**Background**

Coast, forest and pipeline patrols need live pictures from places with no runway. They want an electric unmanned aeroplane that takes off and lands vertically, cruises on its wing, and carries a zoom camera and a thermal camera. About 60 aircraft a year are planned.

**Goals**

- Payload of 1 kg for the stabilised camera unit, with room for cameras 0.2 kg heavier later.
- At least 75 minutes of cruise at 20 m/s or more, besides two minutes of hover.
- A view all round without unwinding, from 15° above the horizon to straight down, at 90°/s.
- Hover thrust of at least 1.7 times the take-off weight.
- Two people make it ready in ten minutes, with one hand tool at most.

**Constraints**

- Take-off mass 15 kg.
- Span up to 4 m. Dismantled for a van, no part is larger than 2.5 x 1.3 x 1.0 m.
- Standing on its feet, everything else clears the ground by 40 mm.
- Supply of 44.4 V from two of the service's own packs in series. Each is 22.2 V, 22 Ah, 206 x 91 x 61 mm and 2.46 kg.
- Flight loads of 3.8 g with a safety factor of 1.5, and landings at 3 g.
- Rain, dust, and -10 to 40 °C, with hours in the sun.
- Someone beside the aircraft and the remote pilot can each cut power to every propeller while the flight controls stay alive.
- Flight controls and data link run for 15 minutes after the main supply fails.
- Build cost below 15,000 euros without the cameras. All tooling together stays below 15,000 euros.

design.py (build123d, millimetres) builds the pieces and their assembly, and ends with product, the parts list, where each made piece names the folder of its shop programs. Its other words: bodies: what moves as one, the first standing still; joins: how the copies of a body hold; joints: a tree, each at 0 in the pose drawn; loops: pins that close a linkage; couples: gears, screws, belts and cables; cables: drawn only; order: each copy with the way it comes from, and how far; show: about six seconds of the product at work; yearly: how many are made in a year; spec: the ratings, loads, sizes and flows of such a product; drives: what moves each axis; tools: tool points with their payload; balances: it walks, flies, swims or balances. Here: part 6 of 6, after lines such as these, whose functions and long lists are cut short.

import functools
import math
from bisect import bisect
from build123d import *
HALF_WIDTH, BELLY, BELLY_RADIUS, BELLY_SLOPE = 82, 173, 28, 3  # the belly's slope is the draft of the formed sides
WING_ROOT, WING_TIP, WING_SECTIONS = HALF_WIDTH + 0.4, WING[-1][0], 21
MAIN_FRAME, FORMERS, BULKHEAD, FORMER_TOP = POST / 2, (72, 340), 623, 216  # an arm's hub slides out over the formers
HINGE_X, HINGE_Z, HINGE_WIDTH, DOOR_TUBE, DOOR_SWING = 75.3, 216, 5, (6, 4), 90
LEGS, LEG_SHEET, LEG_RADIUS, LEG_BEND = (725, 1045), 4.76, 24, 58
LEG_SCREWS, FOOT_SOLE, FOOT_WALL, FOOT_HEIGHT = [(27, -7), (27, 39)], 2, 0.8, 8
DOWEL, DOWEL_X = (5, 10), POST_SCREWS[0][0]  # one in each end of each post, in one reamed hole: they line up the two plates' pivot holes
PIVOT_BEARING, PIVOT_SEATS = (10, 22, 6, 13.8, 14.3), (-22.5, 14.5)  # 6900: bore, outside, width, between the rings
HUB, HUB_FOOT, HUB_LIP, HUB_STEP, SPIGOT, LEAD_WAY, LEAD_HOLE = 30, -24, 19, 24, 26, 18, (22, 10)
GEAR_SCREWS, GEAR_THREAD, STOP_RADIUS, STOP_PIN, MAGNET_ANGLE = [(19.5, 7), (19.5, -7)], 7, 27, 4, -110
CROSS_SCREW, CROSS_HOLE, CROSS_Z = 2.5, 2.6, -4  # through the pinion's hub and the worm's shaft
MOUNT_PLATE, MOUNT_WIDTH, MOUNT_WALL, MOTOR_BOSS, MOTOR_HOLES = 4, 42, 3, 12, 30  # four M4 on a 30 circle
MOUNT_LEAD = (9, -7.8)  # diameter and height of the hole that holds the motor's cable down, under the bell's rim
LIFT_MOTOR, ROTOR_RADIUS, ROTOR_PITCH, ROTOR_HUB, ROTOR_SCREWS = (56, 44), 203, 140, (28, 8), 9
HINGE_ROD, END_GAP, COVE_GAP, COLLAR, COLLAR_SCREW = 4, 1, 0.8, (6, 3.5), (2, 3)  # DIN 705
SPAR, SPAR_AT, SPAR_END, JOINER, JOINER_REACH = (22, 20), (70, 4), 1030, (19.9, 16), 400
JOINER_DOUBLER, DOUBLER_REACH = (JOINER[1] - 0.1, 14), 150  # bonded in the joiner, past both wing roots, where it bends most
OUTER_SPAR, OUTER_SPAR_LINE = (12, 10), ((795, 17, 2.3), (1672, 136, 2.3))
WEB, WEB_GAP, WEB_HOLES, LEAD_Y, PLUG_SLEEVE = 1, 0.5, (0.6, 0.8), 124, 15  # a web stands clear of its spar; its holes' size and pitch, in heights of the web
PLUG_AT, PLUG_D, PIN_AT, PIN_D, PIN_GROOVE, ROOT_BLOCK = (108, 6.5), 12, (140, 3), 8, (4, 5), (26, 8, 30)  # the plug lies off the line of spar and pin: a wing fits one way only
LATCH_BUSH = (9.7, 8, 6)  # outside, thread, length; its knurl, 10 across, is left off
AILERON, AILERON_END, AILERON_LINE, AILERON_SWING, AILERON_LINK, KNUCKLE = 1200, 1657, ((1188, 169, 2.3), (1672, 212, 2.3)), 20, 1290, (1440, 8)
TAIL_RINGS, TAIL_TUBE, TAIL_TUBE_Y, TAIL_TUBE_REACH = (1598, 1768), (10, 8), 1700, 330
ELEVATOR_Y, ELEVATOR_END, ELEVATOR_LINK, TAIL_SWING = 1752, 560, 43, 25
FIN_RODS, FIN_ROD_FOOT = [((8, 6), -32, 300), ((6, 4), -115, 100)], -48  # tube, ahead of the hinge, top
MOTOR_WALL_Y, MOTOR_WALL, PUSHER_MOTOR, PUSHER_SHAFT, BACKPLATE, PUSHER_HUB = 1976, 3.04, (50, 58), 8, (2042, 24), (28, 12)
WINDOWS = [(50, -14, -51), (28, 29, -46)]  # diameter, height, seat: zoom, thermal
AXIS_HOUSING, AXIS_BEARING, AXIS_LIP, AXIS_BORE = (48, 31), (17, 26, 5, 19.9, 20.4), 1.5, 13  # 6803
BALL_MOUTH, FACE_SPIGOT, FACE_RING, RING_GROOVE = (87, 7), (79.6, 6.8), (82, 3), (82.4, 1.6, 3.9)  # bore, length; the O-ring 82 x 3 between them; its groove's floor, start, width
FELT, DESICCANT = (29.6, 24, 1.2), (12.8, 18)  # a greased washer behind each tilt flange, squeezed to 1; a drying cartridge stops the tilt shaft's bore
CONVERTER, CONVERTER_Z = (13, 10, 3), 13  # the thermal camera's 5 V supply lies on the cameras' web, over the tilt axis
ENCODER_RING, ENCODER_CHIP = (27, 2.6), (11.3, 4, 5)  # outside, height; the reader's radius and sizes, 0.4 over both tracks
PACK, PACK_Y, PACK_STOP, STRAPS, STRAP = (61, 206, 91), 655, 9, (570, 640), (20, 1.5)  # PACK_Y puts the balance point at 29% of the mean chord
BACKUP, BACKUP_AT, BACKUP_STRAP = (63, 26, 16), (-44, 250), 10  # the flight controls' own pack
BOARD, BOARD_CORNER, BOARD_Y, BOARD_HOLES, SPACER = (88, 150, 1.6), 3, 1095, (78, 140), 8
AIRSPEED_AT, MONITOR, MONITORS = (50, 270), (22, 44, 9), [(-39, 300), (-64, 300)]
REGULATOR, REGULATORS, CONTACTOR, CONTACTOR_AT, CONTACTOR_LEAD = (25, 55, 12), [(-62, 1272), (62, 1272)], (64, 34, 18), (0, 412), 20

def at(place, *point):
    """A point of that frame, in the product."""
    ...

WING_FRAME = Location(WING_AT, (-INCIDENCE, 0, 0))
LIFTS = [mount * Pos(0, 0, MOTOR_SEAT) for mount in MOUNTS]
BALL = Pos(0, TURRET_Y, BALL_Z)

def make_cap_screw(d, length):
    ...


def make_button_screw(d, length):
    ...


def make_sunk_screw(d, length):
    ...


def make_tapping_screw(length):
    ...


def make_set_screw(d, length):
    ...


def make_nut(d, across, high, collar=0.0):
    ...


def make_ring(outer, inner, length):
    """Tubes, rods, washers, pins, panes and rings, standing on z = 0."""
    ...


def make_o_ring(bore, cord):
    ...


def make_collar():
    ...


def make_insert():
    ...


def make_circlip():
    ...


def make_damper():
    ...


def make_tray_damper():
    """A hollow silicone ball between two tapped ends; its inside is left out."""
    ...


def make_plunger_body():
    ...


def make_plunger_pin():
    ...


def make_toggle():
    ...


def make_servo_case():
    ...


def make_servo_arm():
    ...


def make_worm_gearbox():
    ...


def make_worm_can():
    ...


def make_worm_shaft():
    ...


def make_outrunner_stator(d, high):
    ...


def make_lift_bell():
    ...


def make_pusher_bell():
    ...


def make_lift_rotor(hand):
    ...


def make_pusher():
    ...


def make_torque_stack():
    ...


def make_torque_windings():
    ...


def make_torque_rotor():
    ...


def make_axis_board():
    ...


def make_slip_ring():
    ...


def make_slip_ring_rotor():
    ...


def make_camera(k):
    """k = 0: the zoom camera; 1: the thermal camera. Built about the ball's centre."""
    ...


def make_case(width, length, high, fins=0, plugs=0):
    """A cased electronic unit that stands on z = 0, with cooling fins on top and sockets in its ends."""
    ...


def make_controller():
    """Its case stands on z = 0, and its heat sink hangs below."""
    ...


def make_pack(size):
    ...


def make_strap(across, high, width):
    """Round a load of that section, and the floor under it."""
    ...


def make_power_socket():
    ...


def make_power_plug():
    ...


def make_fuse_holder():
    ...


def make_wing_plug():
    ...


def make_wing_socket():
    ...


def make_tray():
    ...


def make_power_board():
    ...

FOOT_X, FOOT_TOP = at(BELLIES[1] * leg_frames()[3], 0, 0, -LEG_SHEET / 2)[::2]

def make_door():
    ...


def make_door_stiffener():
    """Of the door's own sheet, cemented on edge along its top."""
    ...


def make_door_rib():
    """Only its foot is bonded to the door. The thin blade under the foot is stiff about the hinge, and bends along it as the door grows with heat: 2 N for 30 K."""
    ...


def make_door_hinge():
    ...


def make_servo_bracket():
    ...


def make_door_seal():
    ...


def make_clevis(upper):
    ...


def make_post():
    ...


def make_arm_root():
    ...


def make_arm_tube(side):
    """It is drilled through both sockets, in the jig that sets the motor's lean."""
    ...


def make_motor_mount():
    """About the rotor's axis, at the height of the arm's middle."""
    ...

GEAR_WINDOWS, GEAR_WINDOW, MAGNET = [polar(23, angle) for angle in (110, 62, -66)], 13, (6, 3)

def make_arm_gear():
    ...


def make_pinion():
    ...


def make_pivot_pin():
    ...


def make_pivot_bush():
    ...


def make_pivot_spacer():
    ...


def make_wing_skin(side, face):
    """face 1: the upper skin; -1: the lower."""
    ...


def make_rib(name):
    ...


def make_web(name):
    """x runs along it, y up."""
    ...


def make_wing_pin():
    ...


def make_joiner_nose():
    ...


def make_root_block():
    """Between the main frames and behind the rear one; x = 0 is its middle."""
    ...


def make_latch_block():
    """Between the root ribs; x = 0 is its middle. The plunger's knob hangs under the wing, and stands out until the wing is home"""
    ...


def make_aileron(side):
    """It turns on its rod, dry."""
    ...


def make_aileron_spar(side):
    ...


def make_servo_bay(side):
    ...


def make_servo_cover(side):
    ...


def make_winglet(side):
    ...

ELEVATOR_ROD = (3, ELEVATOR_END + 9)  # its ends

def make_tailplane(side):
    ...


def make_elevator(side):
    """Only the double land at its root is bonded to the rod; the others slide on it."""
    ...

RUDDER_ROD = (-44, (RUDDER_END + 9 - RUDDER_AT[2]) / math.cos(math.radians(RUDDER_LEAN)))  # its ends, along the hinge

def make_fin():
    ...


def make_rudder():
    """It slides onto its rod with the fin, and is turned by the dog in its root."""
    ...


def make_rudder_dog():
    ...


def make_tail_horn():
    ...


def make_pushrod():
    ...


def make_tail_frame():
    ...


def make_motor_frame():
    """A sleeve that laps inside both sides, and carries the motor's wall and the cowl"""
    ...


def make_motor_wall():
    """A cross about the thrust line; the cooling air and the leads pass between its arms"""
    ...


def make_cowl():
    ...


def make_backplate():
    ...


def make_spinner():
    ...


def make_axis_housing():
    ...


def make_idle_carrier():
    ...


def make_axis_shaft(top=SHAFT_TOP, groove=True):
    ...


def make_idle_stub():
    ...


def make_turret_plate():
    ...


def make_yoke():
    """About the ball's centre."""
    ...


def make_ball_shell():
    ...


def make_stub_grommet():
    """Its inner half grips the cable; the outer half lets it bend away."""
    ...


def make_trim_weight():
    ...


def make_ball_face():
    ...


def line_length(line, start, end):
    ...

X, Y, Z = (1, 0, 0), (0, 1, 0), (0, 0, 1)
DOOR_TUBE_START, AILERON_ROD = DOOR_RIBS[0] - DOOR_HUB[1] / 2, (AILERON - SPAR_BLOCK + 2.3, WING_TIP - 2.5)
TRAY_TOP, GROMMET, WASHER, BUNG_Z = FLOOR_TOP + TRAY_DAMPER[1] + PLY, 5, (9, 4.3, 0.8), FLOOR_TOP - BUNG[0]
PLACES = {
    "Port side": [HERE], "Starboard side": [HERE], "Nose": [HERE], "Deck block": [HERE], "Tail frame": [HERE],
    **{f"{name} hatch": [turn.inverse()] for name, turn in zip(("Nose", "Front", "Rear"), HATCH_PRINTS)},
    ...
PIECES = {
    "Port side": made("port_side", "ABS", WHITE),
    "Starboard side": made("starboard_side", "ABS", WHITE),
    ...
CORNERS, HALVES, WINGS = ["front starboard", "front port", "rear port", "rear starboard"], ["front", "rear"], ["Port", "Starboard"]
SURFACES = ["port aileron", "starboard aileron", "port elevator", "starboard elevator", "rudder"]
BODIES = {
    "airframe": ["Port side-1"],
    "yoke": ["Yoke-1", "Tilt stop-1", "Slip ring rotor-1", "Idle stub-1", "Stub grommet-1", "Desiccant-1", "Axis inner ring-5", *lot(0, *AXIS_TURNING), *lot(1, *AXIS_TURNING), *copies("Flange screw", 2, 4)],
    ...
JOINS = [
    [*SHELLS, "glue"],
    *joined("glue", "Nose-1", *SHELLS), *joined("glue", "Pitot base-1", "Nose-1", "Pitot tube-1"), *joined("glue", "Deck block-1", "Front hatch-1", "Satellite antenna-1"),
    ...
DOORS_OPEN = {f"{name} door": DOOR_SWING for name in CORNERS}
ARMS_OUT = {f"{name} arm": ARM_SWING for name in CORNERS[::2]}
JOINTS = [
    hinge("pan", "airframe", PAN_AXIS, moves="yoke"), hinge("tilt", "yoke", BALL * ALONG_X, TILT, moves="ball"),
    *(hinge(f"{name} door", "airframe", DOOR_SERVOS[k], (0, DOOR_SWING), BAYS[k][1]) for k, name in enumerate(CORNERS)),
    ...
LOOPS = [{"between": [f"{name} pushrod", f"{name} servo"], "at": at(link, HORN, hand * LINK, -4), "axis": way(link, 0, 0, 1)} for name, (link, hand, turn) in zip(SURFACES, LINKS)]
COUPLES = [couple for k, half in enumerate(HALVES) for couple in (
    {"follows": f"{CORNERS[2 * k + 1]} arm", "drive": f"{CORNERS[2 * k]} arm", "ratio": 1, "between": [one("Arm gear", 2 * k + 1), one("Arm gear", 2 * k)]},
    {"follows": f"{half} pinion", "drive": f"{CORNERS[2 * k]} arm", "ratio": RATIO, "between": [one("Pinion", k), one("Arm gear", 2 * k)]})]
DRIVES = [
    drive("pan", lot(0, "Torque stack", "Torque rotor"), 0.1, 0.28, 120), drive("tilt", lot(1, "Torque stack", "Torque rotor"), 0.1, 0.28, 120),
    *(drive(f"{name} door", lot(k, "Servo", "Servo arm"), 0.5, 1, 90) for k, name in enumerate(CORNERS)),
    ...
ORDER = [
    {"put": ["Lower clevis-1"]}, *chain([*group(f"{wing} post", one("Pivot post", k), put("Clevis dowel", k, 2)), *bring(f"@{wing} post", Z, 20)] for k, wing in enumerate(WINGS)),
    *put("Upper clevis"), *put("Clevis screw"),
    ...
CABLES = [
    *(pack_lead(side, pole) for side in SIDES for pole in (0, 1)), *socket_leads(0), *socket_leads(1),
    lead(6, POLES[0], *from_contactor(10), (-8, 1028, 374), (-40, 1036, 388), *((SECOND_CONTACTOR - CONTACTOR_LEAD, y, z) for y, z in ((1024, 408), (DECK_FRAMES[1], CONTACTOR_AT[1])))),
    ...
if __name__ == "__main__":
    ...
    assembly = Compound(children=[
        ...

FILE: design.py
        *[place * make_button_screw(4, 16) for place in PLACES["Leg screw"]],  # Leg screw
        *[place * make_door() for place in PLACES["Door"]],  # Door
        *[place * make_door_stiffener() for place in PLACES["Door stiffener"]],  # Door stiffener
        *[place * make_door_rib() for place in PLACES["Door rib"]],  # Door rib
        *[place * make_door_hinge() for place in PLACES["Door hinge"]],  # Door hinge
        *[place * make_ring(*DOOR_TUBE, BULKHEAD - DOOR_TUBE_START) for place in PLACES["Door tube"]],  # Door tube
        *[place * make_cap_screw(2, 8) for place in PLACES["Door screw"]],  # Door screw
        *[place * make_door_seal() for place in PLACES["Door seal"]],  # Door seal
        *[place * make_servo_bracket() for place in PLACES["Servo bracket"]],  # Servo bracket
        *[place * make_tapping_screw(9.5) for place in PLACES["Bracket screw"]],  # Bracket screw
        *[place * make_servo_case() for place in PLACES["Servo"]],  # Servo
        *[place * make_servo_arm() for place in PLACES["Servo arm"]],  # Servo arm
        *[place * make_tapping_screw(6.5) for place in PLACES["Servo screw"]],  # Servo screw
        *[place * make_pushrod() for place in PLACES["Pushrod"]],  # Pushrod
        *[place * make_collar() for place in PLACES["Collar"]],  # Collar
        *[place * make_set_screw(*COLLAR_SCREW) for place in PLACES["Collar screw"]],  # Collar screw
        *[place * make_clevis(True) for place in PLACES["Upper clevis"]],  # Upper clevis
        *[place * make_clevis(False) for place in PLACES["Lower clevis"]],  # Lower clevis
        *[place * make_post() for place in PLACES["Pivot post"]],  # Pivot post
        *[place * make_ring(DOWEL[0], 0, DOWEL[1]) for place in PLACES["Clevis dowel"]],  # Clevis dowel
        *[place * make_button_screw(4, 10) for place in PLACES["Clevis screw"]],  # Clevis screw
        *[place * make_ring(*WASHER) for place in PLACES["Frame washer"]],  # Frame washer
        *[place * make_button_screw(4, 12) for place in PLACES["Frame screw"]],  # Frame screw
        *[place * make_arm_root() for place in PLACES["Arm root"]],  # Arm root
        *[place * make_pivot_pin() for place in PLACES["Pivot pin"]],  # Pivot pin
        *[place * make_pivot_bush() for place in PLACES["Pivot bush"]],  # Pivot bush
        *[place * make_button_screw(6, 12) for place in PLACES["Pivot screw"]],  # Pivot screw
        *[place * make_ring(PIVOT_BEARING[3], PIVOT_BEARING[0], PIVOT_BEARING[2]) for place in PLACES["Pivot inner ring"]],  # Pivot inner ring
        *[place * make_ring(PIVOT_BEARING[1], PIVOT_BEARING[4], PIVOT_BEARING[2]) for place in PLACES["Pivot outer ring"]],  # Pivot outer ring
        *[place * make_ring(LEAD_HOLE[1], 6.5, GROMMET) for place in PLACES["Arm grommet"]],  # Arm grommet
        *[place * make_pivot_spacer() for place in PLACES["Pivot spacer"]],  # Pivot spacer
        *[place * make_arm_gear() for place in PLACES["Arm gear"]],  # Arm gear
        *[place * make_sunk_screw(3, 10) for place in PLACES["Gear screw"]],  # Gear screw
        *[place * make_ring(MAGNET[0], 0, MAGNET[1]) for place in PLACES["Gear magnet"]],  # Gear magnet
        *[place * make_case(10, 8, 4) for place in PLACES["End switch"]],  # End switch
        *[place * make_ring(STOP_PIN, 0, 8) for place in PLACES["Stop pin"]],  # Stop pin
        *[place * make_worm_gearbox() for place in PLACES["Worm gearbox"]],  # Worm gearbox
        *[place * make_worm_can() for place in PLACES["Worm motor"]],  # Worm motor
        *[place * make_worm_shaft() for place in PLACES["Worm shaft"]],  # Worm shaft
        *[place * make_sunk_screw(3, 6) for place in PLACES["Worm screw"]],  # Worm screw
        *[place * make_pinion() for place in PLACES["Pinion"]],  # Pinion
        *[place * make_cap_screw(CROSS_SCREW, 16) for place in PLACES["Pinion screw"]],  # Pinion screw
        *[place * make_arm_tube(1) for place in PLACES["Right arm tube"]],  # Right arm tube
        *[place * make_arm_tube(-1) for place in PLACES["Left arm tube"]],  # Left arm tube
        *[place * make_cap_screw(3, 35) for place in PLACES["Arm bolt"]],  # Arm bolt
        *[place * make_nut(3, 5.5, 2.4, 4) for place in PLACES["Arm nut"]],  # Arm nut
        *[place * make_motor_mount() for place in PLACES["Motor mount"]],  # Motor mount
        *[place * make_ring(MOUNT_LEAD[0], 6.2, MOUNT_WALL) for place in PLACES["Mount grommet"]],  # Mount grommet
        *[place * make_outrunner_stator(*LIFT_MOTOR) for place in PLACES["Lift stator"]],  # Lift stator
        *[place * make_lift_bell() for place in PLACES["Lift bell"]],  # Lift bell
        *[place * make_sunk_screw(4, 10) for place in PLACES["Motor screw"]],  # Motor screw
        *[place * make_lift_rotor(1) for place in PLACES["Right rotor"]],  # Right rotor
        *[place * make_lift_rotor(-1) for place in PLACES["Left rotor"]],  # Left rotor
        *[place * make_cap_screw(3, 14) for place in PLACES["Rotor screw"]],  # Rotor screw
        *[place * make_wing_skin(1, 1) for place in PLACES["Port upper skin"]],  # Port upper skin
        *[place * make_wing_skin(-1, 1) for place in PLACES["Starboard upper skin"]],  # Starboard upper skin
        *[place * make_wing_skin(1, -1) for place in PLACES["Port lower skin"]],  # Port lower skin
        *[place * make_wing_skin(-1, -1) for place in PLACES["Starboard lower skin"]],  # Starboard lower skin
        *[place * make_winglet(1) for place in PLACES["Port winglet"]],  # Port winglet
        *[place * make_winglet(-1) for place in PLACES["Starboard winglet"]],  # Starboard winglet
        *[place * make_aileron(1) for place in PLACES["Port aileron"]],  # Port aileron
        *[place * make_aileron(-1) for place in PLACES["Starboard aileron"]],  # Starboard aileron
        *[place * make_aileron_spar(1) for place in PLACES["Port aileron spar"]],  # Port aileron spar
        *[place * make_aileron_spar(-1) for place in PLACES["Starboard aileron spar"]],  # Starboard aileron spar
        *[place * make_servo_bay(1) for place in PLACES["Port servo bay"]],  # Port servo bay
        *[place * make_servo_bay(-1) for place in PLACES["Starboard servo bay"]],  # Starboard servo bay
        *[place * make_servo_cover(1) for place in PLACES["Port servo cover"]],  # Port servo cover
        *[place * make_servo_cover(-1) for place in PLACES["Starboard servo cover"]],  # Starboard servo cover
        *[place * make_tapping_screw(6.5) for place in PLACES["Cover screw"]],  # Cover screw
        *[place * make_rib("Root rib") for place in PLACES["Root rib"]],  # Root rib
        *[place * make_rib("Mid rib") for place in PLACES["Mid rib"]],  # Mid rib
        *[place * make_rib("Taper rib") for place in PLACES["Taper rib"]],  # Taper rib
        *[place * make_rib("Outer rib") for place in PLACES["Outer rib"]],  # Outer rib
        *[place * make_web("Front spar web") for place in PLACES["Front spar web"]],  # Front spar web
        *[place * make_web("Middle web") for place in PLACES["Middle web"]],  # Middle web
        *[place * make_web("Rear web") for place in PLACES["Rear web"]],  # Rear web
        *[place * make_web("Splice spar web") for place in PLACES["Splice spar web"]],  # Splice spar web
        *[place * make_web("Splice web") for place in PLACES["Splice web"]],  # Splice web
        *[place * make_web("Outer spar web") for place in PLACES["Outer spar web"]],  # Outer spar web
        *[place * make_web("Outer middle web") for place in PLACES["Outer middle web"]],  # Outer middle web
        *[place * make_web("Outer rear web") for place in PLACES["Outer rear web"]],  # Outer rear web
        *[place * make_ring(*SPAR, SPAR_END - WING_ROOT) for place in PLACES["Main spar"]],  # Main spar
        *[place * make_ring(*SPAR, 2 * HALF_WIDTH) for place in PLACES["Wing sleeve"]],  # Wing sleeve
        *[place * make_ring(*JOINER, 2 * JOINER_REACH) for place in PLACES["Wing joiner"]],  # Wing joiner
        *[place * make_ring(*JOINER_DOUBLER, 2 * DOUBLER_REACH) for place in PLACES["Joiner doubler"]],  # Joiner doubler
        *[place * make_ring(*OUTER_SPAR, math.dist(*OUTER_SPAR_LINE)) for place in PLACES["Outer spar"]],  # Outer spar
        *[place * make_ring(HINGE_ROD, 0, line_length(AILERON_LINE, *AILERON_ROD)) for place in PLACES["Aileron rod"]],  # Aileron rod
        *[place * make_joiner_nose() for place in PLACES["Joiner nose"]],  # Joiner nose
        *[place * make_wing_pin() for place in PLACES["Wing pin"]],  # Wing pin
        *[place * make_wing_plug() for place in PLACES["Wing plug"]],  # Wing plug
        *[place * make_wing_socket() for place in PLACES["Wing socket"]],  # Wing socket
        *[place * make_ring(PLUG_SLEEVE, PLUG_D + 0.1, ROOT_BLOCK[0]) for place in PLACES["Socket sleeve"]],  # Socket sleeve
        *[place * make_root_block() for place in PLACES["Root block"]],  # Root block
        *[place * make_latch_block() for place in PLACES["Latch block"]],  # Latch block
        *[place * make_ring(*LATCH_BUSH) for place in PLACES["Latch bush"]],  # Latch bush
        *[place * make_plunger_body() for place in PLACES["Latch body"]],  # Latch body
        *[place * make_plunger_pin() for place in PLACES["Latch plunger"]],  # Latch plunger
        *[place * make_tail_frame() for place in PLACES["Tail frame"]],  # Tail frame
        *[place * make_tailplane(1) for place in PLACES["Port tailplane"]],  # Port tailplane
        *[place * make_tailplane(-1) for place in PLACES["Starboard tailplane"]],  # Starboard tailplane
        *[place * make_elevator(1) for place in PLACES["Port elevator"]],  # Port elevator
        *[place * make_elevator(-1) for place in PLACES["Starboard elevator"]],  # Starboard elevator
        *[place * make_fin() for place in PLACES["Fin"]],  # Fin
        *[place * make_rudder() for place in PLACES["Rudder"]],  # Rudder
        *[place * make_ring(*TAIL_TUBE, 2 * TAIL_TUBE_REACH) for place in PLACES["Tail tube"]],  # Tail tube
        *[place * make_ring(HINGE_ROD, 0, ELEVATOR_ROD[1] - ELEVATOR_ROD[0]) for place in PLACES["Elevator rod"]],  # Elevator rod
        *[place * make_ring(*FIN_RODS[0][0], FIN_RODS[0][2] - FIN_ROD_FOOT) for place in PLACES["Fin rod"]],  # Fin rod
        *[place * make_ring(*FIN_RODS[1][0], FIN_RODS[1][2] - FIN_ROD_FOOT) for place in PLACES["Fin peg"]],  # Fin peg
        *[place * make_ring(HINGE_ROD, 0, RUDDER_ROD[1] - RUDDER_ROD[0]) for place in PLACES["Rudder rod"]],  # Rudder rod
        *[place * make_tail_horn() for place in PLACES["Tail horn"]],  # Tail horn
        *[place * make_tapping_screw(9.5) for place in PLACES["Fin screw"]],  # Fin screw
        *[place * make_rudder_dog() for place in PLACES["Rudder dog"]],  # Rudder dog
        *[place * make_tapping_screw(6.5) for place in PLACES["Dog screw"]],  # Dog screw
        *[place * make_motor_frame() for place in PLACES["Motor frame"]],  # Motor frame
        *[place * make_insert() for place in PLACES["Frame insert"]],  # Frame insert
        *[place * make_button_screw(3, 8) for place in PLACES["Drive screw"]],  # Drive screw
        *[place * make_cowl() for place in PLACES["Cowl"]],  # Cowl
        *[place * make_tapping_screw(6.5) for place in PLACES["Cowl screw"]],  # Cowl screw
        *[place * make_motor_wall() for place in PLACES["Motor wall"]],  # Motor wall
        *[place * make_outrunner_stator(*PUSHER_MOTOR) for place in PLACES["Pusher stator"]],  # Pusher stator
        *[place * make_pusher_bell() for place in PLACES["Pusher bell"]],  # Pusher bell
        *[place * make_button_screw(4, 8) for place in PLACES["Wall screw"]],  # Wall screw
        *[place * make_backplate() for place in PLACES["Backplate"]],  # Backplate
        *[place * make_pusher() for place in PLACES["Pusher propeller"]],  # Pusher propeller
        *[place * make_ring(16, 8.4, 1.6) for place in PLACES["Propeller washer"]],  # Propeller washer
        *[place * make_nut(8, 13, 6.8, 9.2) for place in PLACES["Propeller nut"]],  # Propeller nut
        *[place * make_spinner() for place in PLACES["Spinner"]],  # Spinner
        *[place * make_cap_screw(3, 12) for place in PLACES["Spinner screw"]],  # Spinner screw
        *[place * make_turret_plate() for place in PLACES["Turret plate"]],  # Turret plate
        *[place * make_axis_housing() for place in PLACES["Axis housing"]],  # Axis housing
        *[place * make_axis_shaft() for place in PLACES["Axis shaft"]],  # Axis shaft
        *[place * make_idle_carrier() for place in PLACES["Idle carrier"]],  # Idle carrier
        *[place * make_idle_stub() for place in PLACES["Idle stub"]],  # Idle stub
        *[place * make_stub_grommet() for place in PLACES["Stub grommet"]],  # Stub grommet
        *[place * make_ring(*FELT) for place in PLACES["Felt washer"]],  # Felt washer
        *[place * make_ring(DESICCANT[0], 0, DESICCANT[1]) for place in PLACES["Desiccant"]],  # Desiccant
        *[place * make_o_ring(*FACE_RING) for place in PLACES["Face ring"]],  # Face ring
        *[place * make_ring(AXIS_BEARING[3], AXIS_BEARING[0], AXIS_BEARING[2]) for place in PLACES["Axis inner ring"]],  # Axis inner ring
        *[place * make_ring(AXIS_BEARING[1], AXIS_BEARING[4], AXIS_BEARING[2]) for place in PLACES["Axis outer ring"]],  # Axis outer ring
        *[place * make_circlip() for place in PLACES["Circlip"]],  # Circlip
        *[place * make_torque_stack() for place in PLACES["Torque stack"]],  # Torque stack
        *[place * make_torque_windings() for place in PLACES["Torque windings"]],  # Torque windings
        *[place * make_torque_rotor() for place in PLACES["Torque rotor"]],  # Torque rotor
        *[place * make_ring(ENCODER_RING[0], AXIS_BEARING[0], ENCODER_RING[1]) for place in PLACES["Encoder ring"]],  # Encoder ring
        *[place * make_axis_board() for place in PLACES["Axis board"]],  # Axis board
        *[place * make_cap_screw(2, 6) for place in PLACES["Axis board screw"]],  # Axis board screw
        *[place * make_slip_ring() for place in PLACES["Slip ring"]],  # Slip ring
        *[place * make_slip_ring_rotor() for place in PLACES["Slip ring rotor"]],  # Slip ring rotor
        *[place * make_button_screw(3, 8) for place in PLACES["Housing screw"]],  # Housing screw
        *[place * make_cap_screw(2.5, 8) for place in PLACES["Flange screw"]],  # Flange screw
        *[place * make_yoke() for place in PLACES["Yoke"]],  # Yoke
        *[place * make_ball_shell() for place in PLACES["Ball shell"]],  # Ball shell
        *[place * make_ball_face() for place in PLACES["Ball face"]],  # Ball face
        *[place * make_trim_weight() for place in PLACES["Trim weight"]],  # Trim weight
        *[place * make_ring(3, 0, 10) for place in PLACES["Tilt stop"]],  # Tilt stop
        *[place * make_camera(0) for place in PLACES["Zoom camera"]],  # Zoom camera
        *[place * make_camera(1) for place in PLACES["Thermal camera"]],  # Thermal camera
        *[place * make_case(*CONVERTER) for place in PLACES["Camera converter"]],  # Camera converter

        *[place * make_ring(WINDOWS[0][0], 0, 2) for place in PLACES["Zoom window"]],  # Zoom window
        *[place * make_ring(WINDOWS[1][0], 0, 2) for place in PLACES["Thermal window"]],  # Thermal window
        *[place * make_cap_screw(2.5, 8) for place in PLACES["Zoom screw"]],  # Zoom screw
        *[place * make_cap_screw(2.5, 12) for place in PLACES["Thermal screw"]],  # Thermal screw
        *[place * make_tapping_screw(9.5) for place in PLACES["Face screw"]],  # Face screw
        *[place * make_damper() for place in PLACES["Damper"]],  # Damper
        *[place * make_tray_damper() for place in PLACES["Tray damper"]],  # Tray damper
        *[place * make_button_screw(3, 6) for place in PLACES["Upper damper screw"]],  # Upper damper screw
        *[place * make_button_screw(3, 6) for place in PLACES["Lower damper screw"]],  # Lower damper screw
        *[place * make_pack(PACK) for place in PLACES["Battery pack"]],  # Battery pack
        *[place * make_strap(2 * PACK[0], PACK[2], STRAP[0]) for place in PLACES["Battery strap"]],  # Battery strap
        *[place * make_pack(BACKUP) for place in PLACES["Back-up pack"]],  # Back-up pack
        *[place * make_strap(*BACKUP[1:], BACKUP_STRAP) for place in PLACES["Back-up strap"]],  # Back-up strap
        *[place * make_power_socket() for place in PLACES["Battery socket"]],  # Battery socket
        *[place * make_power_plug() for place in PLACES["Battery plug"]],  # Battery plug
        *[place * make_fuse_holder() for place in PLACES["Main fuse"]],  # Main fuse
        *[place * make_case(*MONITOR, plugs=1) for place in PLACES["Cell monitor"]],  # Cell monitor
        *[place * make_case(*CONTACTOR, fins=9) for place in PLACES["Contactor"]],  # Contactor
        *[place * make_case(*REGULATOR, plugs=2) for place in PLACES["Servo regulator"]],  # Servo regulator
        *[place * make_power_board() for place in PLACES["Power board"]],  # Power board
        *[place * make_ring(6, 3, SPACER) for place in PLACES["Board spacer"]],  # Board spacer
        *[place * make_button_screw(3, 6) for place in PLACES["Board screw"]],  # Board screw
        *[place * make_controller() for place in PLACES["Motor controller"]],  # Motor controller
        *[place * make_tray() for place in PLACES["Tray"]],  # Tray
        *[place * make_case(44, 84, 22, plugs=4) for place in PLACES["Autopilot"]],  # Autopilot
        *[place * make_case(56, 80, 18, fins=8) for place in PLACES["Data link"]],  # Data link
        *[place * make_case(50, 50, 14, plugs=4) for place in PLACES["Turret controller"]],  # Turret controller
        *[place * make_case(20, 24, 12, plugs=1) for place in PLACES["Airspeed sensor"]],  # Airspeed sensor
        *[place * make_toggle() for place in PLACES["Arming switch"]],  # Arming switch
        *[place * make_nut(6, 8, 1.6) for place in PLACES["Switch nut"]],  # Switch nut
    ])

product = {
    "name": "Fixed-wing VTOL surveillance UAV", "yearly": 60, "balances": True,
    "pieces": PIECES, "bodies": BODIES, "joins": JOINS, "joints": JOINTS, "loops": LOOPS, "couples": COUPLES, "drives": DRIVES, "order": ORDER,
    "tools": [{"on": "Ball face-1", "at": at(BALL, 0, 0, 0), "payload_kg": 0.2}],  # for heavier cameras; the 1 kg turret, which is the aircraft's payload, is among the pieces
    "cables": CABLES,
    "show": [
        {"move": {**DOORS_OPEN, "tilt": 40}, "seconds": 1}, {"move": {**ARMS_OUT, "pan": 50}, "seconds": 1.5},
        {"move": {**{f"{name} rotor": 1440 for name in CORNERS}, "pan": -50, "tilt": 90}, "seconds": 2, "steady": True},
        {"move": {**{f"{name} rotor": 2160 for name in CORNERS}, "pusher": 720, **{name: AILERON_SWING for name in SURFACES[:3]}, "starboard elevator": -AILERON_SWING, "rudder": TAIL_SWING}, "seconds": 1, "steady": True},
        {"move": {**dict.fromkeys(ARMS_OUT, 0), **dict.fromkeys(SURFACES, 0), "pusher": 1800, "pan": 180, "tilt": 30}, "seconds": 1.5, "steady": True},
        {"move": {**dict.fromkeys(DOORS_OPEN, 0), "pusher": 2520, "pan": 360, "tilt": 0}, "seconds": 1, "steady": True}],
    "spec": {
        "grams": 15000,
        "size": [3604, 2187, 847], "volts": 44.4,
        "loads": [  # a rotor's full thrust; one wing's lift at 3.8 g; a front foot's share of a 3 g landing
            {"on": "Motor mount-1", "newtons": 85, "way": Z, "at": at(LIFTS[0], 0, 0, 0)}, {"on": "Main spar-1", "newtons": 260, "way": Z, "at": at(WING_FRAME, 780, *SPAR_AT)},
            {"on": "Leg bow-1", "newtons": 150, "way": Z, "at": [FOOT_X, LEGS[0], FOOT_SOLE]}]}}
